**Background**

A maker of low-voltage switchgear needs a three-pole 250 A moulded case circuit breaker with electronic protection. Switchboard builders will use it to switch, isolate and protect feeders. The maker moulds, presses and assembles by hand on a line. It can't process silver-tungsten contact metal, and it has no fitters to adjust single breakers.

**Goals**

- 60,000 a year, at a factory cost of no more than 70 euros.
- Carry 250 A continuously at up to 690 V, 50 Hz, losing no more than 50 W. Protection is adjustable from 100 to 250 A.
- Protect without an outside supply. Show its state, and be read through a micro USB lead that is safe to touch.
- Break 50 kA at 415 V and 10 kA at 690 V. Withstand 3 kA for 1 s.
- Trip even if the handle is held. Never rest at OFF with a welded contact.
- Last 8,000 operating cycles, a tenth of them by tripping.
- Need no more than 120 N at the handle, resetting included.

**Constraints**

- IEC 60947-2, suitable for isolation: impulse 8 kV, clearance 8 mm and creepage 14 mm between poles and to the outside.
- The place on the board is 110 mm wide and 170 mm high. Depth is at most 125 mm over the handle, anywhere in its travel.
- One person holds the breaker while screwing it on: at most 2.5 kg.
- Cable lugs up to 22 mm wide, for M8 bolts: pitch 35 mm, rows 144 mm apart, supply at the top.
- Flat mounting plate with four M4 screws on 35 x 126 mm.
- Indoors, up to 40 °C. Hot gas must leave away from the operator.

The designer's answer:

## What the duty asks

Three cases size the breaker:

- **Carrying 250 A.** Heat limits the copper from below and mass limits it from above.
- **A fault of 50 kA.** The contacts must part before any latch can move, and the arc must stay in its own pole.
- **8,000 operations by hand.** Closing speed can't depend on the hand, and the handle may not hold a fault closed.

Axes below: y runs from mid-length toward the line end, z from the back toward the front.

## Fitting three poles into 110 x 170 mm

The case is 107 x 165 mm. At 35 mm pitch, an arc chamber 25 mm wide leaves 10 mm of wall to the next pole. From the top, each pole has its terminal, arc chute, contacts, flexible braid, transformer and load terminal. One mechanism stands over the centre pole, and a crossbar carries all three arms.

The board lies in front of the transformers. It is 26.8 mm high, so a separate compartment below the case would bring the length to about 192 mm.

| Choice | Alternative | Why it loses |
|---|---|---|
| One break per pole | Two breaks in series | Twelve tips instead of six: 13 g of silver alloy instead of 6.7 g, against the cost limit |
| Spring toggle | Handle linked straight to the crossbar | The tips close as slowly as the hand moves, and a held handle blocks a trip |
| Latch and trip bar | Actuator holds the toggle itself | The springs pull 290 N; a small magnetic actuator gives 25 N |
| Air-cored measuring coil beside an iron-cored supply coil | One iron-cored coil for both | The iron saturates near 14 V, little above the 12 V supply |

## Copper between 50 W and 2.5 kg

The line strap is 20 x 4 mm. Its screw hole leaves 64 mm², so 3.9 A/mm². The load strap keeps 80 mm² through the transformer, and the braid has 72 mm². The arm is 6 mm thick: 54 mm² in its horn, and about 44 mm² beside the pivot hole, 5.7 A/mm² over a few millimetres.

The copper loses about 4.4 W a pole (250² x 0.07 mΩ); contacts and joints lose the rest of an estimated 45 W in all. Half the section would add 13 W and break the limit. Twice the section would add about 0.5 kg to 2.26 kg and break the other.

## Contacts that throw themselves open

The line strap folds back under the moving arm, so strap and arm carry opposite currents and repel. In a fault the arm swings up to 15° against its spring, without waiting for the mechanism.

The contact spring gives 38.8 N/mm x 1.9 mm = 74 N at 10 mm from the arm's pivot. The tip is at 49 mm, so contact force is 15 N. The tips have 2.1 mm of overtravel for wear, and open to 18 mm at their nearest edges.

Silver-tungsten is ruled out, so the tips are silver-tin oxide, which resists welding.

Eight notched steel plates split each arc. Gas leaves through slotted baffles at the line end, away from the handle. The notches over the line terminals' bolts would also let it out at the front, so a cap closes all three, hooked under the middle cover. At 2 bar, a notch of 16.6 x 22 mm lifts the cap with 73 N, or 37 N on each of its two hooks: 37 N x 2.5 mm / 7.2 mm³ + 37 N / 23 mm² = 14 MPa, where PA6-GF30 bears about 100 MPa. The arms have no catch to keep them open, and one open arm leaves the other poles closed, so pressure must trip the breaker too: 2 bar on an 8.5 mm piston gives 57 mm² x 0.2 N/mm² = 11 N on the trip bar.

## A toggle that ignores the hand

Two main springs pull between the knee and the yoke under the handle. Each gives 25.2 N/mm x (33.6 - 27.8 mm) = 146 N at ON. When the handle carries their line across the upper pivot, the knee snaps. A cradle holds that pivot, and a latch holds the cradle. Once the latch is free, the toggle collapses wherever the handle is.

Opening needs the most force about halfway to the snap: 355 N x 6.0 mm / 50 mm = 42 N at the grip. OFF is at 30°, and reset 2° beyond. If a contact is welded, the yoke's heels meet lugs on the crossbar before OFF, and the springs return the handle to ON.

## Power, measurement and the trip pulse

The 1,600-turn supply coil gives 250 / 1,600 = 0.16 A. This charges a capacitor at 12 V. A pulse from it cancels the magnet's hold in the actuator, and a spring throws the plunger. Resetting pushes the plunger back through a sprung tappet.

The 1,700-turn air-cored coil gives about 0.25 mV per ampere and can't saturate. A moulded housing and potting separate both coils from the pole, which is meant to make the USB port safe to touch; a voltage test must show it. The model draws the board without its capacitor, lamps and USB socket as yet.

## Pieces and processes at 60,000 a year

| Pieces | Material | Process, and what it asks |
|---|---|---|
| Base, middle cover, crossbar | BMC, which doesn't melt near the arc | Moulded; 0.5° draft, cored lumps |
| Front cover, line cap, handle, tray, arc covers, transformer housings | PA6-GF30 V0 | Injection moulded; even walls, windows under barbs, a slide for the cap's hooks |
| Trip bar, push rod, bobbins | PBT-GF30 V0 | Injection moulded |
| Straps, arms | Copper ETP, silver plated | Stamped; the line strap bends at 3.2 mm inside radius |
| Tips | AgSnO2 | Pressed, sintered and brazed; plain prisms |
| Side plates, yoke, links | S355, zinc plated | Stamped; webs over one thickness |
| Cradle, latch | 16MnCr5 | Stamped, case-hardened, latch faces ground |
| Pivot pins with E-clips | 23MnB4 | Cold headed, grooved, hardened |
| Baffles, load barriers | Vulcanised fibre | Stamped or die cut |

Bought: braids, M8 terminal hardware, screws, lock washers, clinch nuts, E-clips, the reset dowel, the magnet and the coded dial switches.

## Built from the front

1. Braze tips and braids. Wind and pot the transformers, slide them on the load straps and weld on the braids.
2. Fit springs and arms to the crossbar, build the mechanism between its side plates, and couple the two.
3. Put nuts, line straps, arc covers and chutes into the base. Lower the whole switch in and screw it from behind.
4. Add the back insulator, baffles, tray, pistons, trip bar, actuator and board.
5. Close the middle cover with eight screws. Fit the button, front cover, labels, flap and terminal bolts. Slide the line cap on from the line end and fix it with two screws; the switchboard builder takes it off to connect the cables.

No step adjusts the mechanism. A peg on the front cover finds the board before the dials enter their holes.

## Check against the brief

| Target | Verdict |
|---|---|
| 110 x 170 mm | Met: 107 x 165 mm |
| Depth 125 mm | Met: 107.7 mm at ON, 109.3 mm at the top of the handle's arc |
| 2.5 kg | Met: 2.26 kg |
| Lugs and mounting | Met: 35 and 144 mm, with at least 22.7 mm of recess for a 22 mm lug; 35 x 126 mm |
| 250 A, 50 W, 40 °C | To be tested; estimate 45 W |
| 100 to 250 A, self-powered, state and USB | To be tested, above all the supply at low current |
| 50 kA and 10 kA | Not met: a blown-open arm can fall back on the fault, and the pressure trip isn't sized to the loaded latch. To be tested once both are solved |
| 3 kA for 1 s | To be tested; 15 N of contact force may be too little against repulsion at the current's peak, which has to be worked out; if it is greater, the contact springs must be stronger |
| 8 kV, 8 mm, 14 mm | To be tested; the back insulator ends 12 mm from the line screws' heads, so it must reach further or its glue must seal that edge |
| Trips with handle held | Met in geometry: at worst, held just before the snap at 22°, the cradle still turns 8°. Its pivot is then 37.3 mm from the closed coupling, but the links reach 36.0 mm, so the crossbar opens at least 4°; the tips part at 2.6°. Whether the actuator frees the loaded latch is to be tested |
| No OFF when welded | To be tested |
| Gas away from operator | To be tested: the vents face the line end, and the line cap closes the notches there to the front. Its hooks carry 14 MPa at 2 bar, but the pressure under it in a 50 kA fault isn't known and must be measured |
| 120 N | Opening met at 42 N; closing and resetting to be tested |
| 8,000 cycles | To be tested |
| 70 euros | Not costed, which is due before release; single breaks, stamped levers and alike poles serve it, and the line cap adds a moulding and two screws |

The main springs' hooks are the weakest point for life. Just before the snap each carries 204 N, about 1,300 MPa in bending and tension. The estimated safety is 1.3 for the required life, and below 1 for 100,000 trips. This stays open until the life test; if a hook breaks, larger springs must go in, with more width beside the links. The other open risk is the pressure trip: 11 N may prove too little at 2 bar, and until it acts a blown-open arm can fall back. That would close it on the fault. Before release, each arm needs a catch that holds it until the crossbar opens. Its shape has to be worked out, and a holding force that the contact spring can't overcome but the opening crossbar can. The pistons must be sized to the force that frees the loaded latch, which has to be measured; wider pistons also need the board's posts moved, which stand 0.2 mm from them. The model below still lacks both.

design.py (build123d, millimetres) builds the pieces and their assembly, and ends with product, the parts list, where each made piece names the folder of its shop programs. Its other words: bodies: what moves as one, the first standing still; joins: how the copies of a body hold; joints: a tree, each at 0 in the pose drawn; holds_by: the pair that keeps a setting, or hand, or load; stops: copies that meet at the end of a range; loops: pins that close a linkage; followers: pushed along until they touch; springs: their two ends; order: each copy with the way it comes from, and how far; show: about six seconds of the product at work; stands: false if it is held, hung or bolted down; mounted: what a wall, door or bench holds; slings: cloth or cord fast to two bodies; in_place: wound, tied or threaded where it sits; limbs: a latch, tab or flap that bends as part of its piece; yearly: how many are made in a year; spec: the ratings, loads, sizes and flows of such a product; tools: tool points with their payload; harnesses: wires and cables with their ends, holds and runs, cut to length. Part 1 of 3:

FILE: design.py
"""Three-pole 250 A moulded case circuit breaker with an electronic trip unit, standing ON.

The pieces are drawn with the breaker lying on its back: x across, y toward the line end, z toward the front.
Profiles of the mechanism are (y, z) points; a third number is the corner's radius."""

import math

from build123d import *


# Case
WIDTH, LENGTH, PITCH, DRAFT = 107, 165, 35, 0.5
SHUT_OFF, COVE = 3, 0.9  # lean of a window in which the mould's halves meet, and radius inside the front cover
SEAM, SHOULDER, FACE, DIAL_FACE = 55, 80, 88, 84  # fronts of base, middle cover, front cover and dial strip
SIDE, END, POLES, SIDES = WIDTH / 2, LENGTH / 2, (-PITCH, 0, PITCH), (-1, 1)
RECESS_W, RECESS_Y, RECESS_Z, NOTCH_W, NOTCH_Y = 23.4, 62.2, 73, 16.6, 60.3  # terminal recesses, and the notches over them
MOUNT_Y, MOUNT_D, MOUNT_BORE, MOUNT_SEAT = 63, 4.5, 8.4, 30  # four M4 pan heads, ISO 7045, on 35 x 126
OVAL_SCREW, EDGE_SCREW = (PITCH / 2, 71, 72), (50, 54.7, 73.5)  # x, y and seat of the middle cover's screws
LINE_CAP_T, LINE_CAP_SCREW = 2, (PITCH / 2, 54)
FRONT_SCREWS, FRONT_SEAT = [(s * x, y) for x, y in ((47, 42), (30.2, -23.7)) for s in SIDES], 83.5
BAND_Y, BLANK_W, BLANK_Z, BLANK_X, KNOCK_OUT_Z = 22, 18, 62, 50.2, 45.5  # accessory grooves and wire exits in the sides
FRONT_Y, STRIP_Y = (-47.5, 48), -30.4
LABEL_X, LABEL_Y, LABEL_T, INSULATOR_T = (18, 51.6), (-19.2, 32), 0.25, 0.5
BUTTON_AT, BUTTON_W, BUTTON_FLANGE, BUTTON_STROKE = (-42.6, -15), 5.2, 7.6, 3.5
DIALS, DIAL_Y, DIAL_D, DIAL_SET = [-20.8 + 8.3 * i for i in range(4)], -36.7, 4.2, (90, 126, 18, 18)
CATCH_X, CATCH_Y, CATCH_Z, TONGUE_X, CATCH_SWING = (45.8, 48.6), -36.3, 86.4, (41.3, 48.6), 7  # the flap's catch
DIAL_COLLAR = (5.8, 2, 2.8)  # keeps a dial under the cover: diameter and faces
LAMPS, LAMP_D, USB_AT, STRIP_T = [(-34, -33.1 - 4.6 * i) for i in range(3)], 2.4, (32, -37), 1.5  # the service port is a micro USB-B socket
FLAP_PIVOT, FLAP_T, FLAP_SWING, LUG_X, LUG_HOLE = (-45.8, 86), 1.5, 102, 50.6, 1.8
FLOOR, ROOF, ROOM_W, LEDGE, FRAME_SEAT, PILOT, SCREW_HOLE = 5, 77.4, 25, 34, 28, 2.4, 3.3
THROAT_X, THROAT_Y, SLOT_X, TOWER_Z, POCKET_Z = 10.7, 49.5, 11.9, 65, 58.5  # ends of the poles' rooms, and the accessories' floor

# Current path
RATED_AMPS, CT_TURNS, SENSE_TURNS = 250, 1600, 1700  # turns of a supply transformer and of a measuring coil
PAD_W, PAD_Z, STRAP_T, LOAD_T, BOLT_Y, BOLT_HOLE = 22, 15, 4, 5, 72, 8.5  # terminals for M8 lugs, rows 144 apart
PAD_TOP, LOAD_TOP, LOAD_SEAT = PAD_Z + STRAP_T, PAD_Z + LOAD_T, PAD_Z - 4.3
LINE_W, STRAP_R, DROP_TOP, DROP_ANGLE, LOOP_Y, TONGUE_Y = 20, 3.2, 56.7, 50, 32, 51.5  # blow-off loop
NECK_W, NECK_Y, LINE_SCREW_Y, LOAD_SCREW_Y = 16, (-51, -27.5), 41.5, -59.3
TIP_Y, TIP_L, TIP_T, ARM_T, ARM_HOLE, HORN_Y, HORN_Z = 42, 8, 2, 6, 4.1, (-12.5, -3.5), 35
BRAID_W, BRAID_T, BRAID_END = 16, 8, 4.7  # 72 mm2 of copper: 56 % of the loose part, 96 % of the compacted ends
TONGUE_Z = FLOOR + 3 * STRAP_T + 2 * STRAP_R + 0.1
TIP_SEAT = TONGUE_Z + 2 * TIP_T
PLATES, PLATE_T, PLATE_Y, PLATE_Z, PLATE_PITCH, TAB_Y = 8, 1.5, (35, 56.5), 27.5, 3.4, (38, 45)
CHUTE_X, CHEEK_T, SCREEN_Y, SCREEN_Z = 10.2, 1.5, (33, 34.5), 51.8
STAKE_H, STAKE_LAP = 0.3, 0.5  # head of a staked tab
CT_Y, CT_Z, CORE_STACK, CORE_LEG, WINDOW_X, COIL_X, COIL_BUILD, FLANGE_T = -46, 36.3, 6, 4.5, 9.5, 8, 6.5, 0.9
CUP_X, CUP_Y, CUP_Z, CUP_T, LEAD_Y, SENSE_L, SENSE_BUILD = 15.5, -33.6, (7.5, 48), 1.1, -52, 7, 0.5  # the transformers' housing and the measuring coil
CORE_PAD = 0.4  # four pads hold the core off the housing's rounded corners

# Mechanism: pivots as they stand ON
CROSSBAR, ARM_PIN, COUPLING, KNEE, TOP_PIN = (-5, 30), (-7, 16.5), (12, 33.4), (8.1, 47.1), (2.4, 68.1)
YOKE, ANCHOR, RESET_PIN, CRADLE, LATCH, TRIP_BAR = (1.4, 52), (9, 80.7), (19.9, 60.8), (17.3, 50.4), (-23.6, 42.5), (-31, 60.5)
TRIPPED, SNAP_OFF, OFF, RESET, OVERTRAVEL = 12, 22, 30, 32, 2  # the handle's angles from ON, and the cradle's past its latch at reset
OPEN_SWING, WIPE, BLOW_OFF, TRIP_SWING, LATCH_SWING, BAR_SWING, LATCH_BITE = 26.5, 2.5, 15, 21, 10.5, 16, 1
PIN_D, TENON_D, PLAY, HEAD_H, JOURNAL_D, HUB_X = 4, 3, 0.15, 0.9, 11, 6.6
PIN_CLIP, TAPPET_CLIP = (3.2, 7, 0.6), (1.5, 4, 0.4)  # DIN 6799 E-clips: groove, outside and thickness
LEVER_T, LINK_T, LINK_W, PLATE_X, FRAME_T, YOKE_T = 2, 1.5, 8, 17.5, 1.5, 2
UPPER_X, LOWER_X, SPRING_X, YOKE_X, FOOT_X, FOOT_Y = 1.15, 11.3, 9.4, 15.3, 13, (-26, 22)
BRIDGE_Y, BRIDGE_Z, YOKE_R, EAR_Y, HOOK_Z = (-9.6, 1.6), 81.5, 1.6, (4.3, 13.5), 52
PEGS, PEG_D, PEG_HEAD, CAP_X, CAP_Z = [(x, sum(BRIDGE_Y) / 2) for x in (-7.5, 0, 7.5)], 4, (6, 1.2), 19.3, 77.5  # the handle's seat on the yoke
SKIRT_R, SKIRT_T, SKIRT_X, SKIRT_END, GRIP_W, GRIP_Y, GRIP_Z = 35.5, 2, 12, 60, 13, (9.6, 16), 107.7
# Springs: wire, outside, active coils, free length, fitted length
MAIN_SPRING = (2.1, 11.4, 9.5, 27.8, 33.6)
CONTACT_SPRING, LATCH_SPRING, RETURN_SPRING = (1.4, 7.1, 5.3, 16.9, 15), (0.5, 4.4, 6, 11.8, 9), (0.35, 4, 7, 12, 9)
PLUNGER_SPRING, TAPPET_SPRING = (0.9, 9.4, 3.5, 14.9, 6.6), (0.9, 5.2, 5.5, 12, 10)
CONTACT_SPRING_Y, ARM_BACK, ARM_HUMP, LATCH_SEAT, BAR_SEAT = 3, 20.5, (33.5, 37), (-36, 52), (-22, 50.5)
BUTTON_SEAT = (BUTTON_AT[0] + 3.2, BUTTON_AT[1], SHOULDER + BUTTON_STROKE - RETURN_SPRING[4])

# Trip unit
TRAY_TOP, TRAY_SCREW, TRAY_PEG, BAR_D, BAR_X, PADDLE_X = SEAM + 2, (23.1, 9), (23.5, -22), 4.5, 49.5, (30, 35)
PISTONS, PISTON_D, PISTON_Z, PISTON_TOP, PISTON_STROKE = [(x, -39) for x in (-36, -10, 36)], 8.5, 52.3, TRAY_TOP + 0.9, 2.2
BOARD_X, BOARD_Y, BOARD_Z, BOARD_T, BOARD_SCREW, BOARD_PEG = 43.5, (-56.8, -30), 75.4, 1.6, (41, -43.7), (sum(DIALS) / 4, -43.5)
CT_PLUGS, COIL_PLUG, SWITCH_W, SWITCH_L, SWITCH_H = [(x, -52) for x in (-35, 0, 37.5)], (7.5, -38), 7.3, 7.1, 2.5
ACTUATOR, IRON_T, IRON_X, IRON_W, IRON_R, TENON_W = (23, -55.8, 68), 1.5, 6.7, 12, 1, 4
MAGNET_D, MAGNET_H, BOBBIN_D, BOBBIN_L, PLUNGER_D, SEAT_L, PLUNGER_STROKE, ROD_FLANGE, ROD_TIP = 10, 2, 12.8, 9.4, 7, 3.6, 3, 9.8, 0
HOOK_Y, HOOK_W, BARB, BARB_ROOM, PEG_SLOT, TRAY_GATE_X = ACTUATOR[1] + 6.4, 4.4, 0.45, 0.25, 2.7, 10  # the tray's hooks, the slot for its left peg, and its gate
TAPPET_D, TAPPET_GUIDE, TAPPET_TAIL, TAPPET_STROKE = 2.4, 6, 1.6, 2
IRON_L = 2 * IRON_T + MAGNET_H + BOBBIN_L
ROD_Y = ACTUATOR[1] + IRON_L + PLUNGER_SPRING[4]

CUT = Mode.SUBTRACT


def turned(point, centre, angle):
    v = (Vector(*point) - Vector(*centre)).rotate(Axis.Z, angle) + Vector(*centre)
    return v.X, v.Y


def mirrored(half):
    """The whole of an outline that is symmetric about x = 0."""
    return half + [(-c[0], *c[1:]) for c in reversed(half)]


def box(x0, x1, y0, y1, r=0):
    return [(x0, y0, r), (x1, y0, r), (x1, y1, r), (x0, y1, r)]


def outline(corners):
    with BuildSketch() as face:
        with BuildLine():
            FilletPolyline(*[c[:2] for c in corners], radius=[sum(c[2:]) for c in corners], close=True)
        make_face()
    return face.sketch


def raised(sketch, z0, z1, taper, mode):
    """Extrudes a sketch from z0 to z1 into the piece being built; it narrows toward z1 by the taper."""
    with BuildPart() as feature:
        extrude(Pos(0, 0, z0) * sketch, z1 - z0, dir=(0, 0, 1))
        if taper:
            draft(feature.faces().filter_by(Plane.XY, reverse=True), Plane((0, 0, z0), z_dir=(0, 0, z1 - z0)), taper)
    add(feature.part, mode=mode)


def prism(corners, z0, z1, mode=Mode.ADD, taper=0):
    raised(outline(corners), z0, z1, taper, mode)


def block(x0, x1, y0, y1, z0, z1, r=0, mode=Mode.ADD, taper=DRAFT):
    prism(box(x0, x1, y0, y1, r), z0, z1, mode, taper)


def post(x, y, d, z0, z1, mode=Mode.ADD, taper=DRAFT):
    with BuildSketch() as circle, Locations((x, y)):
        Circle(d / 2)
    raised(circle.sketch, z0, z1, taper, mode)


def across(corners, x0, x1, mode=Mode.ADD):
    """A (y, z) profile, extruded along x."""
    extrude(Plane.YZ.offset(x0) * outline(corners), x1 - x0, dir=(1, 0, 0), mode=mode)


def along(corners, y0, y1, mode=Mode.ADD):
    """An (x, z) profile, extruded along y."""
    extrude(Plane.XZ.offset(-y0) * outline(corners), y1 - y0, dir=(0, 1, 0), mode=mode)


def axle(centre, d, x0, x1, mode=Mode.ADD):
    with Locations(((x0 + x1) / 2, *centre)):
        Cylinder(d / 2, abs(x1 - x0), rotation=(0, 90, 0), mode=mode)


def flat(corners, thickness, holes=()):
    """A flat piece on z = 0, with holes (x, y, diameter)."""
    with BuildPart() as piece:
        prism(corners, 0, thickness)
        for x, y, d in holes:
            post(x, y, d, 0, thickness, CUT, 0)
    return piece.part


def spun(profile):
    """A round piece from its (radius, z) profile."""
    with BuildPart() as piece:
        with BuildSketch(Plane.XZ):
            add(outline(profile))
        revolve(axis=Axis.Z)
    return piece.part


def tube(bore, d, length):
    return spun(box(bore / 2, d / 2, 0, length))


def at_poles():
    return Locations(*[(x, 0) for x in POLES])


STOP_PIN = turned((-17.8, HOOK_Z + PIN_D / 2), CRADLE, -TRIP_SWING)
ARM_STOP_Z = turned(turned(ARM_HUMP, ARM_PIN, -WIPE), CROSSBAR, OPEN_SWING)[1]
CORNERS = [(s, e) for s in SIDES for e in SIDES]

# ---------------------------------------------------------------- case

INSULATOR = mirrored([(12.7, -72, 1), (12.7, -58, 1), (22.3, -58, 1), (22.3, -72, 1), (48, -72, 2), (48, 29, 1), (53, 29), (53, 42), (51.4, 42, 0.5), (51.4, 58, 2)])
BAFFLE_Y, BAFFLE_T, VENT_FLAP_T, BARRIER_Y, BARRIER_T = 57.5, 2, 0.5, -60.4, 1


def end_grooves(z):
    """Slot for a phase barrier and rebate for a terminal shroud, from z to the seam."""
    block(PITCH / 2 - 1.9, PITCH / 2 + 1.9, 79, 86, z, SEAM)
    block(PITCH / 2 - 2.7, PITCH / 2 + 2.7, 77.7, 80.7, z, SEAM, 1.2)
    block(50.8, 58, 78, 86, z, SEAM)
    block(49.8, 58, 76.8, 80.4, z, SEAM, 1.5)


def to_both_sides():
    mirror(about=Plane.YZ)


def to_all_corners():
    mirror(about=Plane.YZ)
    mirror(about=Plane.XZ)


def towers(more):
    """Walls that rise from the base into the middle cover, between the outer arc chambers and the edge screws"""
    wide, narrow, out, step = PITCH + ROOM_W / 2 - more, PITCH + THROAT_X - more, EDGE_SCREW[0] + more, THROAT_Y - more
    plan = [(wide, 36 - more), (out, 36 - more), (out, RECESS_Y + more), (narrow, RECESS_Y + more), (narrow, step), (wide, step)]
    for s in SIDES:
        prism([(s * x, y) for x, y in plan], SEAM, TOWER_Z + more, taper=DRAFT)


def base_rooms():
    """All that is sunk into the base from the front"""
    with BuildPart() as pole:
        block(-RECESS_W / 2, RECESS_W / 2, RECESS_Y, 86, SEAM, PAD_Z)
        block(-THROAT_X, THROAT_X, 40, 64, SEAM, PAD_Z)
        prism([turned((7.7, BOLT_Y), (0, BOLT_Y), 60 * i) for i in range(6)], PAD_Z, 8, taper=DRAFT)  # holds the M8 nut
        post(0, BOLT_Y, 9, 8, 2.1)
        mirror(about=Plane.XZ)
        for y, thickness in ((BAFFLE_Y, BAFFLE_T + VENT_FLAP_T), (BARRIER_Y, BARRIER_T)):  # slots of the end walls
            block(-SLOT_X, SLOT_X, y - 0.1, y + thickness + 0.1, PAD_Z, TOWER_Z, taper=-DRAFT)
        block(-ROOM_W / 2, ROOM_W / 2, SCREEN_Y[0] - 0.5, THROAT_Y, SEAM, FLOOR)  # arc chute
        block(-THROAT_X, THROAT_X, 26.5, 61.5, SEAM, FLOOR)  # loop of the line strap
        block(-5, 5, 0, 30, SEAM, FLOOR)  # arm
        block(-8.9, 8.9, -40, -11, SEAM, FLOOR)  # braid
        block(-CUP_X - 0.6, CUP_X + 0.6, NECK_Y[0] - 0.1, CUP_Y + 0.6, SEAM, CUP_Z[0] - 0.2)  # transformer
    with BuildPart() as rooms:
        post(PITCH / 2, MOUNT_Y, MOUNT_BORE, MOUNT_SEAT, SEAM, taper=-DRAFT)
        block(52, 56, BAND_Y - 1.5, BAND_Y + 1.5, SEAM, 46.5)
        for x, y, seat in (OVAL_SCREW, EDGE_SCREW):
            post(x, y, PILOT + 0.2, SEAM, seat - 33.5)
        mirror(about=Plane.XZ)
        post(*EDGE_SCREW[:2], SCREW_HOLE + 0.2, TOWER_Z, SEAM)
        block(26.5, 50, -30, 24, SEAM, FLOOR, 1.5)
        block(PITCH / 2 - 1.3, PITCH / 2 + 1.3, 29, 56, SEAM, SEAM - 3, taper=0)  # groove of the lap joint
        block(52.8, 56, -BLANK_W / 2, BLANK_W / 2, SEAM, KNOCK_OUT_Z)
        with BuildPart():  # frame of the mechanism
            block(-1, 20.9, -31.2, 27.2, SEAM, LEDGE)
            post(*TRAY_SCREW, 7.2, SEAM, LEDGE, CUT)
        post(*TRAY_SCREW, PILOT, SEAM, SEAM - 9, taper=0)
        to_both_sides()
        post(*TRAY_PEG, 2.2, SEAM, SEAM - 3, taper=0)  # a hole and a slot locate the tray
        with BuildSketch(Plane.XY.offset(SEAM)), Locations((-TRAY_PEG[0], TRAY_PEG[1])):
            SlotOverall(PEG_SLOT, 2.2)
        extrude(amount=-3)
        block(-15.7, 15.7, -15, 17, SEAM, FLOOR)
        block(-17.8, 17.8, -20.4, 2.5, SEAM, 23)  # lugs of the crossbar
        block(-28, 28, CROSSBAR[0] - 5.9, CROSSBAR[0] + 5.9, SEAM, CROSSBAR[1])
        axle(CROSSBAR, JOURNAL_D + 0.25, -28, 28)
        with at_poles():
            add(pole.part)
    return rooms.part


def make_base():
    with BuildPart() as base:
        block(-SIDE, SIDE, -END, END, SEAM, 0, 0.8)
        towers(0)
        with BuildPart(mode=CUT):
            end_grooves(0)
            block(52.7, 56, BAND_Y - 1.8, BAND_Y + 1.8, 0, 44)  # shallow wire channel
            post(PITCH / 2, MOUNT_Y, MOUNT_D, MOUNT_SEAT, 0, taper=-DRAFT)
            to_all_corners()
        with BuildPart(mode=CUT):  # screws from behind
            for y in FOOT_Y:
                post(FOOT_X, y, 6.4, 0, FRAME_SEAT)
                post(FOOT_X, y, 3.4, 0, LEDGE, taper=0)
            to_both_sides()
            with at_poles():
                add(Pos(0, LINE_SCREW_Y) * spun([(0, 0), (4.5, 0), (4.5, 1), (2.2, 3.3), (2.2, FLOOR), (0, FLOOR)]))
                post(0, LOAD_SCREW_Y, 8.5, 0, LOAD_SEAT)
                post(0, LOAD_SCREW_Y, 4.5, 0, PAD_Z, taper=0)
            with BuildSketch():
                add(outline(INSULATOR))
                offset(amount=0.3)
            extrude(amount=INSULATOR_T + 0.2)
        add(base_rooms(), mode=CUT)
    return base.part


def middle_rooms():
    """All that is sunk into the middle cover from behind"""
    with BuildPart() as rooms:
        with at_poles():
            block(-RECESS_W / 2, RECESS_W / 2, RECESS_Y, 86, SEAM, RECESS_Z)
        mirror(about=Plane.XZ)
        with at_poles():
            block(-THROAT_X, THROAT_X, -64, BARRIER_Y + 0.2, SEAM, 71)
            block(-THROAT_X, THROAT_X, BAFFLE_Y + BAFFLE_T - 0.2, 64, SEAM, 71)  # vent flap
            block(-8.5, 8.5, 40, 55.5, SEAM, 71)
        towers(0.2)
        block(-44.2, 44.2, -57.5, -40, SEAM, ROOF)
        block(TRAY_GATE_X - 3, TRAY_GATE_X + 3, -58.1, -57, SEAM, TRAY_TOP + 0.5)  # clears the vestige of the tray's gate
        block(-50.2, 50.2, -49.5, -11.5, SEAM, ROOF)
        block(-51.4, 51.4, -49.7, -9.8, SEAM, TRAY_TOP + 0.1, taper=0)  # laps the tray's rim
        block(-26.2, 26.2, -20, 27.5, SEAM, ROOF)  # mechanism
        block(-SKIRT_X - 0.7, SKIRT_X + 0.7, 20, 37, SEAM, ROOF)
    return rooms.part


def release_windows():
    """An accessory release reaches the trip bar's paddle through each"""
    with BuildPart() as windows:
        block(PADDLE_X[0] - 1, PADDLE_X[1] + 1, -13, -6, SHOULDER, POCKET_Z, taper=SHUT_OFF)
        to_both_sides()
    return windows.part


def make_middle_cover():
    with BuildPart() as cover:
        block(-SIDE, SIDE, -END, END, SEAM, SHOULDER)
        fillet(cover.edges().filter_by(Axis.X).group_by(Axis.Z)[-1], 4)
        add(middle_rooms(), mode=CUT)
        with BuildPart():
            block(46.5, 50.5, TRIP_BAR[0] - 2, TRIP_BAR[0] + 2, ROOF, TRIP_BAR[1] + 2.45)  # keeps the trip bar down
            post(*FRONT_SCREWS[-1], 7, ROOF, 71.4)
            block(PITCH / 2 - 1, PITCH / 2 + 1, 29.3, 55.7, SEAM, SEAM - 2.7, taper=0)  # lap joints
            for x in (26.7, 48.1):
                block(x, x + 1.7, -9, 22.5, SEAM, SEAM - 2.7, taper=0)
            to_both_sides()
            block(-28, -13, -29.4, -27.1, ROOF, TRIP_BAR[1] + 0.8)  # backs the trip bar against the centre piston
            axle(TRIP_BAR, BAR_D + 0.3, -28, -13, CUT)
            with at_poles():
                block(-4, 4, 37.1, 39.9, SEAM, ARM_STOP_Z)  # stop of the open arm
            post(*BUTTON_SEAT[:2], 6.9, ROOF, BUTTON_SEAT[2] - 1.5)  # cup of the button's spring
            block(ACTUATOR[0] - 2, 26.5, ROD_TIP - 3, ROD_TIP, ROOF, ACTUATOR[2] + 3.6)  # keeps the push rod in its guide
        with BuildPart(mode=CUT):
            end_grooves(SHOULDER)
            block(PITCH / 2 - 4.5, PITCH / 2 + 4.5, 58.5, 75.5, SHOULDER, OVAL_SCREW[2], 4.4)
            post(PITCH / 2, MOUNT_Y, MOUNT_BORE, SEAM, OVAL_SCREW[2], taper=-DRAFT)
            block(45.7, 60, EDGE_SCREW[1] - 3.5, EDGE_SCREW[1] + 3.5, SHOULDER, EDGE_SCREW[2], 3.4)
            block(52.2, 56, BAND_Y - 1.4, BAND_Y + 1.4, SHOULDER, 62.5)
            for x, y, seat in (OVAL_SCREW, EDGE_SCREW):
                post(x, y, SCREW_HOLE + 0.2, seat, SEAM)
            to_both_sides()
            with at_poles():
                block(-NOTCH_W / 2, NOTCH_W / 2, NOTCH_Y, 95, SHOULDER, 70, NOTCH_W / 2 - 0.3)
                add(Pos(0, EDGE_SCREW[1], SHOULDER - 0.2) * tube(5.2, 6.4, 1))  # ring round the terminal's mark
            mirror(about=Plane.XZ)
        with BuildPart(mode=CUT):  # under the front cover
            block(28.5, 48, -9.2, 34, SHOULDER, POCKET_Z, 1.5)  # accessory pocket, with a boss for its screw and a wire exit
            post(45.5, 31.5, 7, POCKET_Z, 70, CUT)
            post(45.5, 31.5, PILOT, 70, 61, taper=0)
            post(PITCH, -1, 6, POCKET_Z, SEAM + 1.2)  # knock-out for an auxiliary contact's feeler, over the crossbar
            block(46, 56, -BLANK_W / 2, BLANK_W / 2, SHOULDER, BLANK_Z)
            block(BLANK_X - 0.3, BLANK_X + 1.6, -10.7, 10.7, SHOULDER, BLANK_Z)
            across([(-11.7, 70.8), (11.7, 70.8), (13.3, SHOULDER), (-13.3, SHOULDER)], 51.6, 56)
            for x, y in FRONT_SCREWS[1::2]:
                post(x, y, PILOT, SHOULDER, FRONT_SEAT - 10.1, taper=0)
            post(*LINE_CAP_SCREW, PILOT, SHOULDER, SHOULDER + LINE_CAP_T - 10.1, taper=0)
            to_both_sides()
            add(release_windows())
            block(-20.5, 20.5, -27, 27.2, SHOULDER, ROOF, taper=0)  # for the handle
            block(-BOARD_X, BOARD_X, -46, -29.5, SHOULDER, ROOF, taper=0)  # over the board
            with Locations(BUTTON_AT):
                block(-2.8, -0.3, -2.55, 2.55, SHOULDER, ROOF, taper=0)
            post(*BUTTON_SEAT[:2], 4.5, SHOULDER, BUTTON_SEAT[2])
    return cover.part


LINE_CAP = mirrored([(45.5, 48.9, 1.5), (45.5, END, 1.5), (24.5, END, 1.5), (24.5, 58, 1.5), (10.5, 58, 1.5), (10.5, END, 1.5)])


def make_line_cap():
    """Closes the notches over the line terminals' bolts to the front. Its hooks lie under the middle cover, so that arc gas can't lift it."""
    front, under = SHOULDER + LINE_CAP_T, RECESS_Z - 0.1
    hook = [(6.1, under - 2), (11, under - 2), (11, under), (8, under), (8, front - 1), (6, front - 1)]
    with BuildPart() as cap:
        prism(LINE_CAP, SHOULDER, front)
        for x in POLES:
            post(x, EDGE_SCREW[1], 7, SHOULDER, front, CUT, 0)  # shows the terminal's mark
            for s in SIDES:
                along([(x + s * u, v) for u, v in hook], 69, 81)
        for s in SIDES:
            post(s * LINE_CAP_SCREW[0], LINE_CAP_SCREW[1], SCREW_HOLE, SHOULDER, front, CUT, 0)
    return cap.part


def front_rooms():
    """All that is sunk into the front cover from behind"""
    with BuildPart() as rooms:
        for y0, y1, roof in ((-45.8, STRIP_Y, DIAL_FACE - STRIP_T), (-28.8, 39, FACE - 2), (36, 46.3, 83.4)):
            with BuildPart() as room:
                block(-51.4, 51.4, y0, y1, SHOULDER, roof)
                fillet(room.edges().filter_by_position(Axis.Z, SHOULDER + 1, FACE), COVE)
        block(-11.5, 11.5, -24.5, -16.5, FACE - 2, FACE + 0.5, taper=0)
        block(-10.7, 10.7, -19.5, -16.5, FACE + 0.5, 91.3, taper=0)
        block(-11.5, 11.5, 27.7, 32, FACE - 2, FACE + 0.5, taper=0)
        axle(YOKE, 2 * SKIRT_R + 0.8, -SKIRT_X - 0.4, SKIRT_X + 0.4)
        for s in SIDES:  # cores in the handle surround
            block(s * 9.3, s * 10.7, -19.5, 27, FACE - 2, 91.3)
        block(CATCH_X[0] - 0.1, CATCH_X[1] + 0.1, CATCH_Y - 1.1, CATCH_Y + 0.15, SHOULDER, DIAL_FACE, taper=0)  # window under the barb
        for screw in FRONT_SCREWS:
            post(*screw, 10.6, FACE, SHOULDER, CUT)
        block(-60, 60, -60, 60, SHOULDER, 0, mode=CUT, taper=0)
    return rooms.part


def window_sill():
    """Closes the window down to the handle's skirt"""
    with BuildPart() as sill:
        block(-9.2, 9.2, 10, 25.6, FACE - 2, 77)
        axle(YOKE, 2 * SKIRT_R + 0.8, -SKIRT_X, SKIRT_X, CUT)
    return sill.part


def make_front_cover():
    x = SIDE - 0.25
    with BuildPart() as cover:
        block(-x, x, *FRONT_Y, SHOULDER, FACE, 0.6)
        block(-60, 60, -60, STRIP_Y, FACE, DIAL_FACE, mode=CUT)
        block(-14.5, 14.5, -27, 34, FACE, 90.5, 2, taper=5)  # handle surround
        block(-12, 12, -21.5, 31.7, 90.5, 96, 0.8, taper=2)
        across([(-25, 92), (5, 96.8, 170), (35, 92), (35, 99), (-25, 99)], -13, 13, CUT)
        post(10, 0, 1.6, 96, 94.2, CUT, 0)  # dot and tick that the handle's position is read by
        block(9.7, 10.3, 18.5, 22.5, 96, 93.5, mode=CUT, taper=0)
        add(front_rooms(), mode=CUT)
        add(window_sill())
        post(*BOARD_PEG, 2.5, DIAL_FACE - STRIP_T, BOARD_Z)  # finds the board before the dials enter their holes
        post(*BOARD_PEG, 2.3, BOARD_Z, BOARD_Z - 2, taper=20)
        with BuildSketch(Plane.XY.offset(SHOULDER)), Locations((0, 8)):
            Rectangle(15.6, 30)
        with BuildSketch(Plane.XY.offset(96)), Locations((0, 5)):
            Rectangle(16.1, 42.8)
        loft(mode=CUT)
        for s in SIDES:
            block(s * LABEL_X[0], s * LABEL_X[1], *LABEL_Y, FACE, FACE - LABEL_T, 2, CUT, 0)
            with BuildPart():  # tab over the side blank
                block(s * 51.8, s * x, -14, 14, SHOULDER, 71)
                across([(-11.5, 71), (11.5, 71), (13, SHOULDER), (-13, SHOULDER)], -SIDE, SIDE, Mode.INTERSECT)
            across([(FRONT_Y[0], DIAL_FACE), (-44.1, DIAL_FACE), (-44.15, FACE, 1.7), (FRONT_Y[0] + 0.05, FACE)], s * LUG_X, s * (x - 0.05))
            axle(FLAP_PIVOT, LUG_HOLE, s * LUG_X, s * SIDE, CUT)
        with Locations(*FRONT_SCREWS):
            post(0, 0, 7.4, FACE, FRONT_SEAT, CUT)
            post(0, 0, SCREW_HOLE + 0.3, FRONT_SEAT, SHOULDER, CUT, 0)
        across([(34.5, FACE), (41.5, FACE, 22), (50, 82.8), (50, 90), (34.5, 90)], -SIDE, SIDE, CUT)
        with Locations(BUTTON_AT):
            block(-2.85, 2.85, -2.85, 2.85, FACE, FACE - 2, 0.8, CUT, 0)
        for dial in DIALS:
            with Locations((dial, DIAL_Y)):
                post(0, 0, DIAL_D + 0.5, DIAL_FACE, SHOULDER, CUT, 0)
                with PolarLocations(3.25, 10, 18):  # ticks of the ten settings
                    block(-0.45, 0.45, -0.2, 0.2, DIAL_FACE, DIAL_FACE - 0.2, mode=CUT, taper=0)
        for lamp in LAMPS:
            post(*lamp, LAMP_D, DIAL_FACE, SHOULDER, CUT, 0)
        with Locations(USB_AT):
            block(-3, 5.7, -6.3, 5.5, DIAL_FACE, DIAL_FACE - 0.4, 0.8, CUT, 0)
            block(-1.75, 1.75, -4.2, 4.2, DIAL_FACE, SHOULDER, 0.6, CUT, 0)
        y, z = CATCH_Y, CATCH_Z  # post with a barb that the flap's tongue clicks under
        across([(-32.8, DIAL_FACE), (-32.85, FACE, 0.4), (y + 0.15, FACE), (y - 0.45, z + 0.65), (y + 0.15, z), (y + 0.15, DIAL_FACE)], *CATCH_X)
    return cover.part


FLAP_EDGE = (SIDE - 0.2, STRIP_Y - 0.3, DIAL_FACE + 0.1)


def flap_hollow():
    x, top, back = FLAP_EDGE
    with BuildPart() as hollow:
        prism(mirrored([(LUG_X - 1.7, -47), (LUG_X - 1.7, -42.1), (x - 1.4, -42.1), (x - 1.4, top - 1.3), (11.2, top - 1.3), (8.5, top - 3.1)]), back, FACE - FLAP_T)
    return hollow.part


def make_flap():
    x, top, back = FLAP_EDGE
    edge = mirrored([(LUG_X - 0.2, -46), (LUG_X - 0.2, -43.5), (x, -43.5, 0.5), (x, top, 0.5), (10.7, top), (8, top - 1.9)])
    with BuildPart() as flap:
        prism(edge, back, FACE, taper=DRAFT)
        add(flap_hollow(), mode=CUT)
        across([(-47.5, FLAP_PIVOT[1] - 1.2, 0.5), (-45.9, FLAP_PIVOT[1] - 1.2), (-45.9, FACE), (-47.5, FACE, 0.5)], 0.3 - LUG_X, LUG_X - 0.3)
        block(TONGUE_X[0], 50.5, -38.4, -32.3, FACE, back, 0.5, CUT)  # window round the post
        block(TONGUE_X[0] - 1.4, TONGUE_X[0], -38.4, -35.2, FACE - FLAP_T, back + 0.6, taper=0)
        block(*TONGUE_X, CATCH_Y - 1.1, CATCH_Y, CATCH_Z, back + 0.6, taper=0)
        for s in SIDES:
            axle(FLAP_PIVOT, LUG_HOLE - 0.2, s * (LUG_X - 0.5), s * (LUG_X + 1.3))
    return flap.part


def make_side_blank():
    """Shuts an accessory's wire exit."""
    with BuildPart() as blank:
        block(-10.3, 10.3, 0, SHOULDER - BLANK_Z, 0, 1.3, taper=0)
        block(-8.6, 8.6, 0, 8.6, 1.3, 2.1, taper=0)
    return blank.part


LABEL = box(LABEL_X[0] + 0.2, LABEL_X[1] - 0.2, LABEL_Y[0] + 0.2, LABEL_Y[1] - 0.2, 1.8)
BUTTON_NOTCH = [(BUTTON_AT[0] + dx, y) for dx, y in ((-3, LABEL[0][1]), (-3, BUTTON_AT[1] + 3), (3, BUTTON_AT[1] + 3), (3, LABEL[0][1]))]
LEFT_LABEL = BUTTON_NOTCH + [(-x, y, r) for x, y, r in (LABEL[0], LABEL[3], LABEL[2], LABEL[1])]


def make_left_label():
    return flat(LEFT_LABEL, LABEL_T)


def make_right_label():
    return flat(LABEL, LABEL_T)


def make_back_insulator():
    return flat(INSULATOR, INSULATOR_T)


def make_handle(staked=True):
    """Its cap shrouds the top of the yoke, which counts as live: 14 mm of creepage lie between that and the window."""
    back, (head_d, head_h), inside = BRIDGE_Z - YOKE_T, PEG_HEAD, 2 * (SKIRT_R - SKIRT_T)
    with BuildPart() as handle:
        block(-GRIP_W / 2 - 0.2, GRIP_W / 2 + 0.2, *GRIP_Y, 83, GRIP_Z)
        fillet(handle.edges().group_by(Axis.Z)[-1].filter_by(Axis.X), 1.2)
        across([(GRIP_Y[1] - 1, 82), (GRIP_Y[1] + 3, 82), (GRIP_Y[1] - 1, 90)], -GRIP_W / 2, GRIP_W / 2)
        axle(YOKE, 2 * SKIRT_R, -SKIRT_X, SKIRT_X)
        axle(YOKE, inside, -CAP_X, CAP_X)
        with BuildPart(mode=CUT):
            axle(YOKE, inside, -CAP_X, CAP_X)
            block(-CAP_X, CAP_X, BRIDGE_Y[0] - 2.2, EAR_Y[1] + 3.2, FACE, CAP_Z, mode=CUT)
        across(box(-14, 40, SKIRT_END, 110), -SIDE, SIDE, Mode.INTERSECT)
        with BuildPart(mode=CUT):  # rooms of yoke, anchor pin and springs, and the grip's core
            block(-PLATE_X, PLATE_X, BRIDGE_Y[0] - 0.15, EAR_Y[1] + 0.15, CAP_Z, BRIDGE_Z)
            axle(ANCHOR, PIN_D + 0.2, 0.1 - PLATE_X, PLATE_X - 0.1)
            block(-13.5, 13.5, ANCHOR[0], ANCHOR[0] + 5.95, CAP_Z, CAP_Z + 2, taper=0)
            for s in SIDES:
                across(box(ANCHOR[0] - 6.7, ANCHOR[0] + 5.9, 70, ANCHOR[1] + 4.1, 6.2), s * SPRING_X - 1.3, s * SPRING_X + 1.3)
            block(-4.4, 4.4, GRIP_Y[0] + 1.9, GRIP_Y[1] - 1.9, CAP_Z, GRIP_Z - 4)
        for peg in PEGS:
            post(*peg, PEG_D, BRIDGE_Z, back - head_h * (1 if staked else (head_d / PEG_D) ** 2), taper=0)
            if staked:
                post(*peg, head_d, back, back - head_h, taper=0)
        for s in SIDES:
            axle((sum(GRIP_Y) / 2, 101), 1.2, s * (GRIP_W / 2 - 0.1), s * GRIP_W, CUT)  # dimple for a lock clamp
    return handle.part


def make_trip_button():
    w, flange, under = BUTTON_W / 2, BUTTON_FLANGE / 2, SHOULDER + BUTTON_STROKE
    with BuildPart() as button:
        block(-w, w, -w, w, FACE - 2, FACE + 2, 0.7)
        fillet(button.edges().group_by(Axis.Z)[-1], 0.5)
        block(-flange, flange + 1.7, -flange, flange, under, FACE - 2, taper=0)
        block(-w, -0.5, -2.35, 2.35, under, TRIP_BAR[1] + 1)
        block(-0.4, 1.5, -1.5, 1.5, under, FACE, mode=CUT)
    return button.part


def make_light_guide():
    """Leads the three lamps' light to the dial strip."""
    (x, y0), (_, y1), under = LAMPS[0], LAMPS[-1], DIAL_FACE - STRIP_T
    with BuildPart() as guide:
        block(x - 3.3, x + 1.7, y1 - 1.7, y0 + 1.7, under - 1.2, under, 0.5, taper=0)
        block(x - 3.3, x - 2, y1 + 3.5, y0 - 1, under - 1.2, BOARD_Z + BOARD_T + 0.3)
        for lamp in LAMPS:
            post(*lamp, LAMP_D + 0.06, under, DIAL_FACE, taper=0)
            post(*lamp, LAMP_D, under - 1.2, BOARD_Z + BOARD_T + 1.6, taper=0)
    return guide.part


def make_dial():
    """Origin on top of its switch."""
    top = DIAL_FACE + 0.4 - (BOARD_Z + BOARD_T + SWITCH_H)
    with BuildPart() as dial:
        post(0, 0, 3.6, 0, DIAL_COLLAR[1], taper=0)
        post(0, 0, *DIAL_COLLAR, taper=0)
        post(0, 0, DIAL_D, DIAL_COLLAR[2], top, taper=0)
        block(-1.3, 1.3, -0.51, 0.51, 0, -1.2, taper=0)
        block(-1.5, 1.5, -0.35, 0.35, top, top - 0.9, mode=CUT, taper=0)
    return dial.part


# ---------------------------------------------------------------- current path

DROP_RUN = (PAD_Z - FLOOR) / math.tan(math.radians(DROP_ANGLE))
LINE_PAD = mirrored([(LINE_W / 2, RECESS_Y + 0.4), (PAD_W / 2, RECESS_Y + 1.4), (PAD_W / 2, END - 0.5)])
LOAD_STRAP = mirrored([(PAD_W / 2, 0.5 - END, 1.5), (PAD_W / 2, -RECESS_Y - 3, 3), (LINE_W / 2, -RECESS_Y, 3), (LINE_W / 2, NECK_Y[0] - 3, 2), (NECK_W / 2, NECK_Y[0] - 0.5, 2), (NECK_W / 2, NECK_Y[1], 1.5)])
ARM_NOSE = TIP_Y + TIP_L / 2 + 0.5
ARM = [(HORN_Y[0], HORN_Z, 0.5), (HORN_Y[0], 8.7, 7), (22.9, 8.7, 6), (30.7, 24.4, 5), (36.7, TIP_SEAT, 2), (ARM_NOSE, TIP_SEAT, 0.5),
       (ARM_NOSE, ARM_HUMP[1] - (ARM_NOSE - ARM_HUMP[0]) * math.tan(math.radians(OPEN_SWING - WIPE)), 2), (*ARM_HUMP, 8), (23.2, 32.2, 8), (17.5, ARM_BACK, 2),
       (HORN_Y[1], ARM_BACK, 1.5), (HORN_Y[1], HORN_Z, 1)]
BAFFLE, BARRIER = [box(0.1 - SLOT_X, SLOT_X - 0.1, 0, SEAM - 0.1 - foot, 0.5) for foot in (PAD_TOP, LOAD_TOP)]
VENTS, VENT_L, VENT_W = [10.5 + 2 * PLATE_PITCH * i for i in range(4)], 16, 3.2
VENT_FLAP = mirrored([(SLOT_X - 0.1, 0, 0.5), (SLOT_X - 0.1, 9, 0.5), (THROAT_X - 0.5, 10), (THROAT_X - 0.5, 51.7, 0.5)])
ARC_RUNNER = mirrored([(4.5, ARM_NOSE, 1), (8, 53, 2), (8, PLATE_Y[1], 1)])


def make_line_strap():
    """Pad, drop to the floor, and a loop whose tongue carries the current against the arm's."""
    pad, low, tongue = PAD_Z + STRAP_T / 2, FLOOR + STRAP_T / 2, TONGUE_Z - STRAP_T / 2
    with BuildPart() as strap:
        with BuildSketch(Plane.YZ):
            with BuildLine():
                FilletPolyline((END - 0.5, pad), (DROP_TOP, pad), (DROP_TOP - DROP_RUN, low), (LOOP_Y, low), (LOOP_Y, tongue), (TONGUE_Y, tongue), radius=STRAP_R + STRAP_T / 2)
            trace(line_width=STRAP_T)
        extrude(amount=LINE_W / 2, both=True)
        prism(LINE_PAD, PAD_Z, PAD_TOP)
        post(0, BOLT_Y, BOLT_HOLE, PAD_Z, PAD_TOP, CUT, 0)
        post(0, LINE_SCREW_Y, 4, FLOOR, FLOOR + STRAP_T, CUT, 0)
    return strap.part


def make_load_strap():
    return flat(LOAD_STRAP, LOAD_T, [(0, -BOLT_Y, BOLT_HOLE), (0, LOAD_SCREW_Y, 4)])


def make_arm():
    return flat(ARM, ARM_T, [(*ARM_PIN, ARM_HOLE)])


def make_fixed_tip():
    return flat(box(-4, 4, -TIP_L / 2, TIP_L / 2, 0.5), TIP_T)


def make_moving_tip():
    return flat(box(-ARM_T / 2, ARM_T / 2, -TIP_L / 2, TIP_L / 2, 0.5), TIP_T)


def make_braid():
    """Four layers, compacted at both ends: one lies under the load strap, the other on the arm's horn."""
    start, end, horn, free = CUP_Y + 0.1, NECK_Y[1], HORN_Y[0], HORN_Z - 7
    inner = horn - 0.8 - BRAID_T

    def bend(depth):
        return [(end + 2, PAD_Z - depth), (inner + depth, PAD_Z - depth, 4 + depth), (inner + depth, free - 2)]

    with BuildPart() as braid:
        prism([(start, PAD_Z), (start, PAD_Z - BRAID_END), (end, PAD_Z - BRAID_END), *bend(BRAID_T), (horn, free), (horn, HORN_Z),
               (horn - BRAID_END, HORN_Z), (horn - BRAID_END, free), *bend(0)[:0:-1]], 0, BRAID_W)
        for i in (1, 2, 3):
            prism(bend(i * BRAID_T / 4 + 0.08) + bend(i * BRAID_T / 4 - 0.08)[::-1], 0, BRAID_W, CUT)
    return braid.part


def tab(root, grip, v0, v1, staked=True):
    """Corners of a tab that passes through a wall: as staked over it, or as stamped."""
    face, top = root + grip, root + grip + STAKE_H
    if staked:
        return [(root, v0), (face, v0), (face, v0 - STAKE_LAP), (top, v0 - STAKE_LAP), (top, v1 + STAKE_LAP), (face, v1 + STAKE_LAP), (face, v1), (root, v1)]
    end = top + 2 * STAKE_LAP * STAKE_H / (v1 - v0)
    return [(root, v0), (end, v0), (end, v1), (root, v1)]


def arc_plate_outline(staked=True):
    return mirrored([(6, PLATE_Y[0], 0.8), (CHUTE_X, PLATE_Y[0], 0.8), *tab(CHUTE_X, CHEEK_T, *TAB_Y, staked), (CHUTE_X, PLATE_Y[1], 0.8)]) + [(-4, 47.5, 3), (0, 53, 1.2), (4, 47.5, 3)]


def make_arc_plate():
    return flat(arc_plate_outline(), PLATE_T)


def make_arc_runner():
    return flat(ARC_RUNNER, PLATE_T)


def make_chute_cheek():
    with BuildPart() as cheek:
        block(SCREEN_Y[1] + 0.2, THROAT_Y - 0.6, FLOOR, SEAM - 0.1, 0, CHEEK_T, 1, taper=0)
        block(SCREEN_Y[0], TAB_Y[0], SCREEN_Z + 0.1, SEAM - 0.1, 0, CHEEK_T, 0.5, taper=0)  # keeps the arc cover down
        with Locations(*[(0, PLATE_Z + i * PLATE_PITCH) for i in range(PLATES)]):
            block(TAB_Y[0] - 0.1, TAB_Y[1] + 0.1, -0.05, PLATE_T + 0.05, 0, CHEEK_T, mode=CUT, taper=0)
    return cheek.part


def round_loop(more):
    """Profile that lies this far off the bend of the line strap."""
    y, z, r = LOOP_Y - STRAP_T / 2 - more, TONGUE_Z + more, STRAP_R + STRAP_T + more
    return [(y, FLOOR), (TIP_Y - TIP_L / 2 - 0.4, FLOOR), (TIP_Y - TIP_L / 2 - 0.4, z), (y, z, r)]


def make_arc_cover():
    """Covers the loop up to the fixed tip, and screens the chute behind the contacts but for the arm's slot"""
    top, slot = TONGUE_Z + 1.3, ARM_T / 2 + 0.7
    with BuildPart() as cover:
        across(round_loop(1.3), -LINE_W / 2, LINE_W / 2)
        block(-LINE_W / 2, LINE_W / 2, SCREEN_Y[1], round_loop(0)[1][0], top - 3, top, taper=0)
        along(mirrored([(slot, top - 1), (slot, SCREEN_Z, 1), (ROOM_W / 2 - 0.4, SCREEN_Z), (ROOM_W / 2 - 0.4, top - 3)]), *SCREEN_Y)
        across(round_loop(0.1), -ROOM_W, ROOM_W, CUT)
    return cover.part


def make_vent_baffle():
    with BuildPart() as baffle:
        with BuildSketch():
            add(outline(BAFFLE))
            with Locations(*[(0, y) for y in VENTS]):
                SlotOverall(VENT_L, VENT_W, mode=CUT)
        extrude(amount=BAFFLE_T)
    return baffle.part


def make_vent_flap():
    """Held at its foot only, so that arc gas blows it open."""
    return flat(VENT_FLAP, VENT_FLAP_T)


def make_load_barrier():
    return flat(BARRIER, BARRIER_T)


def hub(profile, x, half, taper=DRAFT):
    """A (y, z) profile on the crossbar, its sides drafted both ways from the axis."""
    with BuildPart() as lump:
        for z in (5, 45):
            block(x - half, x + half, -25, 25, CROSSBAR[1], z, taper=taper)
        across(profile, x - 20, x + 20, Mode.INTERSECT)
    return lump.part


def make_crossbar():
    """Each slot stops its arm's horn once the wipe is spent, and its back when it is blown open.
    While a contact is closed or welded, the two lugs stop the yoke's heels short of OFF, and the main springs throw the handle back to ON."""
    z, top = CROSSBAR[1], ARM_BACK + CONTACT_SPRING[4] + 2.5
    rear = [(-11.3, z), (-11.2, top, 6)]
    carrier = rear + [(8.7, top, 1.5), (8.8, z), (8.7, 22.5, 2), (-4, 11.8, 4), (-11.1, 11.8, 4.2)]
    crank = rear + [(7, top), (15.9, top - 0.5, 3.9), (16, z), (15.9, 28, 2), (8, 24, 2), (-11.2, 24, 3)]
    lug = [(-16.5, z), (-16.4, 39.4, 0.8), (-11.6, 40.7, 1), (-1.6, 34.3), (-1.6, z)]
    horn = [(HORN_Y[1] + (v - ARM_PIN[1]) * math.tan(math.radians(WIPE)), v) for v in (z, 42)]
    slot = [(-20, 8), (22, 8), *[turned((y, ARM_BACK), ARM_PIN, BLOW_OFF) for y in (24, 4)], (CONTACT_SPRING_Y, z), *horn, (-20, 42)]
    with BuildPart() as bar:
        axle(CROSSBAR, JOURNAL_D, -PITCH, PITCH)
        add([hub(crank, 0, LOWER_X - 0.2)] + [hub(lug, s * (YOKE_X - 0.1), YOKE_T) for s in SIDES])
        for x in POLES:
            add(hub(carrier, x, HUB_X))
            add(hub(slot, x, ARM_T / 2 + 0.2, -DRAFT), mode=CUT)
            post(x, CONTACT_SPRING_Y, 8.3, 14, ARM_BACK + CONTACT_SPRING[4], CUT)
        for pin in (ARM_PIN, COUPLING):
            axle(pin, PIN_D + PLAY, -SIDE, SIDE, CUT)
    return bar.part


# ---------------------------------------------------------------- mechanism

NUT_HOLE, NUT_EDGE = 4.2, 4.8  # M3 clinch nuts
SLEEVE_L = PLATE_X - LEVER_T / 2 - 0.1
FOOT_TOP, TOE_X, FEET = LEDGE + 2 * FRAME_T, FOOT_X - NUT_EDGE, [(y - NUT_EDGE, y + NUT_EDGE) for y in FOOT_Y]
SIDE_PLATE = [(FEET[0][0], FOOT_TOP), (FEET[0][1], FOOT_TOP), (FEET[0][1], 38.5, 0.7), (FEET[1][0], 38.5, 0.7), (FEET[1][0], FOOT_TOP), (FEET[1][1], FOOT_TOP),
              (FEET[1][1], RESET_PIN[1] - PIN_D / 2, 2), (-4, RESET_PIN[1] - PIN_D / 2, 5), (-10.3, 70.5, 3.5), (-17, 70.5, 3.5), (FEET[0][0], 44, 3)]
SIDE_PLATE_HOLES = [(*p, PIN_D + 0.1) for p in (CRADLE, LATCH, STOP_PIN)] + [(*YOKE, PIN_D - 0.04)]
LEG_TOP = BRIDGE_Z - YOKE_T - YOKE_R
LEG_Y = turned(STOP_PIN, YOKE, -RESET)[0] + PIN_D / 2  # meets the stop pin at the end of the reset
HEEL = [(LEG_Y, 57, 4), (-19.6, 52.4, 2.2), (-19.6, 47.7, 2.2)]  # comes down on the crossbar's lug unless the contacts have parted
EAR_Z, NOTCH = BRIDGE_Z - 0.2, (ANCHOR[0] - 2.05, ANCHOR[0] + 2.05, ANCHOR[1] - PIN_D / 2)  # open seat of the anchor pin
EAR = [(EAR_Y[1], EAR_Z, 1.2), (NOTCH[1], EAR_Z, 0.5), (NOTCH[1], NOTCH[2], 2), (NOTCH[0], NOTCH[2], 2), (NOTCH[0], EAR_Z, 0.5), (EAR_Y[0], EAR_Z, 0.8), (EAR_Y[0], LEG_TOP - 1.3, 1.2)]
YOKE_LEG = [(BRIDGE_Y[0], LEG_TOP), (BRIDGE_Y[0], 74.5, 0.8), (LEG_Y, 74.5, 2), *HEEL, (6.9, 46.5, 5), (9, 56.3, 3), (24.4, 56.3, 4.3), (24.4, 65, 4), (EAR_Y[1], 75, 3),
            *EAR, (BRIDGE_Y[1], LEG_TOP - 1.3, 1.2), (BRIDGE_Y[1], LEG_TOP)]
YOKE_HOLES, BRIDGE_HOLES = [(*YOKE, PIN_D + PLAY), (*RESET_PIN, PIN_D - 0.03)], [(*peg, PEG_D + 0.1) for peg in PEGS]
CRADLE_PLATE = [(-19.7, HOOK_Z, 0.4), (-19.9, 44.8, 30), (-17.5, 38, 1), (-13.5, 39, 1), (-9, 51.3, 3), (KNEE[0] + PIN_D / 2, 49.6, 2), (KNEE[0] + PIN_D / 2, 45.7, 0.8), (21.8, 45.9, 4.4),
                (21.8, 54, 4), (10.3, 60.5, 2.5), (11.3, 72, 1), (0.3, 73, 4), (-13, 60, 4), (-15.3, HOOK_Z, 0.8)]
LATCH_PLATE = [(-28.1, 38, 4), (-18.9, 38, 3.5), (-20.2, 48, 6), (-20.2, HOOK_Z, 0.3), (-18, HOOK_Z, 0.3), (-17.4, 57, 2), (-17.4, 63.5, 1), (-23.5, 63.5, 0.5), (-23.5, TRIP_BAR[1], 0.2), (-19.9, 60.5, 0.6),
               (-19.9, 57.2, 1), (-27, 55, 1), (-27, 53.3), (-28.8, 53.3, 0.6), (-28.8, 50.7, 0.6), (-27, 50.7), (-27, 49, 1), (-28.1, 46, 2)]
CRADLE_HOLES, LATCH_HOLES = [(*CRADLE, PIN_D + PLAY), (*TOP_PIN, TENON_D + PLAY)], [(*LATCH, PIN_D + PLAY)]
UPPER_L, LOWER_L = math.dist(KNEE, TOP_PIN), math.dist(COUPLING, KNEE)
UPPER_HOLES, LOWER_HOLES = [(0, 0, PIN_D + PLAY), (UPPER_L, 0, TENON_D + 0.1)], [(0, 0, PIN_D + 0.1), (LOWER_L, 0, PIN_D + 0.1)]

def link_outline(length):
    return box(-LINK_W / 2, length + LINK_W / 2, -LINK_W / 2, LINK_W / 2, LINK_W / 2 - 0.2)


def make_side_plate(s):
    """s: -1 left, 1 right. Its two feet are bent inward, each with a clinch nut."""
    inner, outer, toe = s * PLATE_X, s * (PLATE_X + FRAME_T), s * TOE_X
    with BuildPart() as plate:
        across(SIDE_PLATE, inner, outer)
        for y, foot in zip(FOOT_Y, FEET):
            along([(toe, LEDGE), (outer, LEDGE, 2 * FRAME_T), (outer, FOOT_TOP + 0.5), (inner, FOOT_TOP + 0.5), (inner, LEDGE + FRAME_T, FRAME_T), (toe, LEDGE + FRAME_T)], *foot)
            post(s * FOOT_X, y, NUT_HOLE, LEDGE, FOOT_TOP, CUT, 0)
        for y, z, d in SIDE_PLATE_HOLES:
            axle((y, z), d, inner, outer, CUT)
    return plate.part


def make_left_side_plate():
    return make_side_plate(-1)


def make_right_side_plate():
    return make_side_plate(1)


def make_yoke():
    x, under = YOKE_X + YOKE_T, BRIDGE_Z - YOKE_T
    with BuildPart() as yoke:
        along(mirrored([(YOKE_X, under, YOKE_R), (YOKE_X, LEG_TOP - 1), (x, LEG_TOP - 1), (x, BRIDGE_Z, YOKE_R + YOKE_T)]), *BRIDGE_Y)
        for s in SIDES:
            across(YOKE_LEG, s * YOKE_X, s * x)
        for y, z, d in YOKE_HOLES:
            axle((y, z), d, -x, x, CUT)
        for hole in BRIDGE_HOLES:
            post(*hole, under, BRIDGE_Z, CUT, 0)
    return yoke.part


def make_cradle():
    return flat(CRADLE_PLATE, LEVER_T, CRADLE_HOLES)


def make_latch():
    return flat(LATCH_PLATE, LEVER_T, LATCH_HOLES)


def make_upper_link():
    return flat(link_outline(UPPER_L), LINK_T, UPPER_HOLES)


def make_lower_link():
    return flat(link_outline(LOWER_L), LINK_T, LOWER_HOLES)


def clevis(grip):
    """Profile of a headed pin that clasps from -grip to grip, and the groove (diameter, from, to) for its E-clip."""
    back, end, (groove, _, clip) = -grip - 1.2, grip + 1.4, PIN_CLIP
    return [(0, back), (3, back, 0.3), (3, -grip), (PIN_D / 2, -grip), (PIN_D / 2, end, 0.2), (0, end)], (groove, grip, grip + clip + 0.05)


def rivet(d, head_d, grip):
    half = [(d / 2, grip), (head_d / 2, grip), (head_d / 2, grip + HEAD_H), (0, grip + HEAD_H)]
    return [(r, -z) for r, z in reversed(half)] + half


def grooved(profile, *grooves):
    with BuildPart() as pin:
        add(spun(profile))
        for d, z0, z1 in grooves:
            add(spun(box(d / 2, PIN_D, z0, z1)), mode=CUT)
    return pin.part


FRAME_GRIP, TOGGLE_GRIP = PLATE_X + FRAME_T, LOWER_X + LINK_T
FRAME_PIN, COUPLING_PIN, PIVOT_PIN, CRADLE_PIN = clevis(FRAME_GRIP), clevis(TOGGLE_GRIP), clevis(HUB_X), rivet(TENON_D, 4.6, UPPER_X + LINK_T)
HOOK_GROOVES = [(3.5, s * SPRING_X - 0.95, s * SPRING_X + 0.95) for s in SIDES]  # for the main springs
KNEE_PIN, ANCHOR_PIN = (*COUPLING_PIN, *HOOK_GROOVES), (box(0, PIN_D / 2, -YOKE_X - YOKE_T, YOKE_X + YOKE_T), *HOOK_GROOVES)
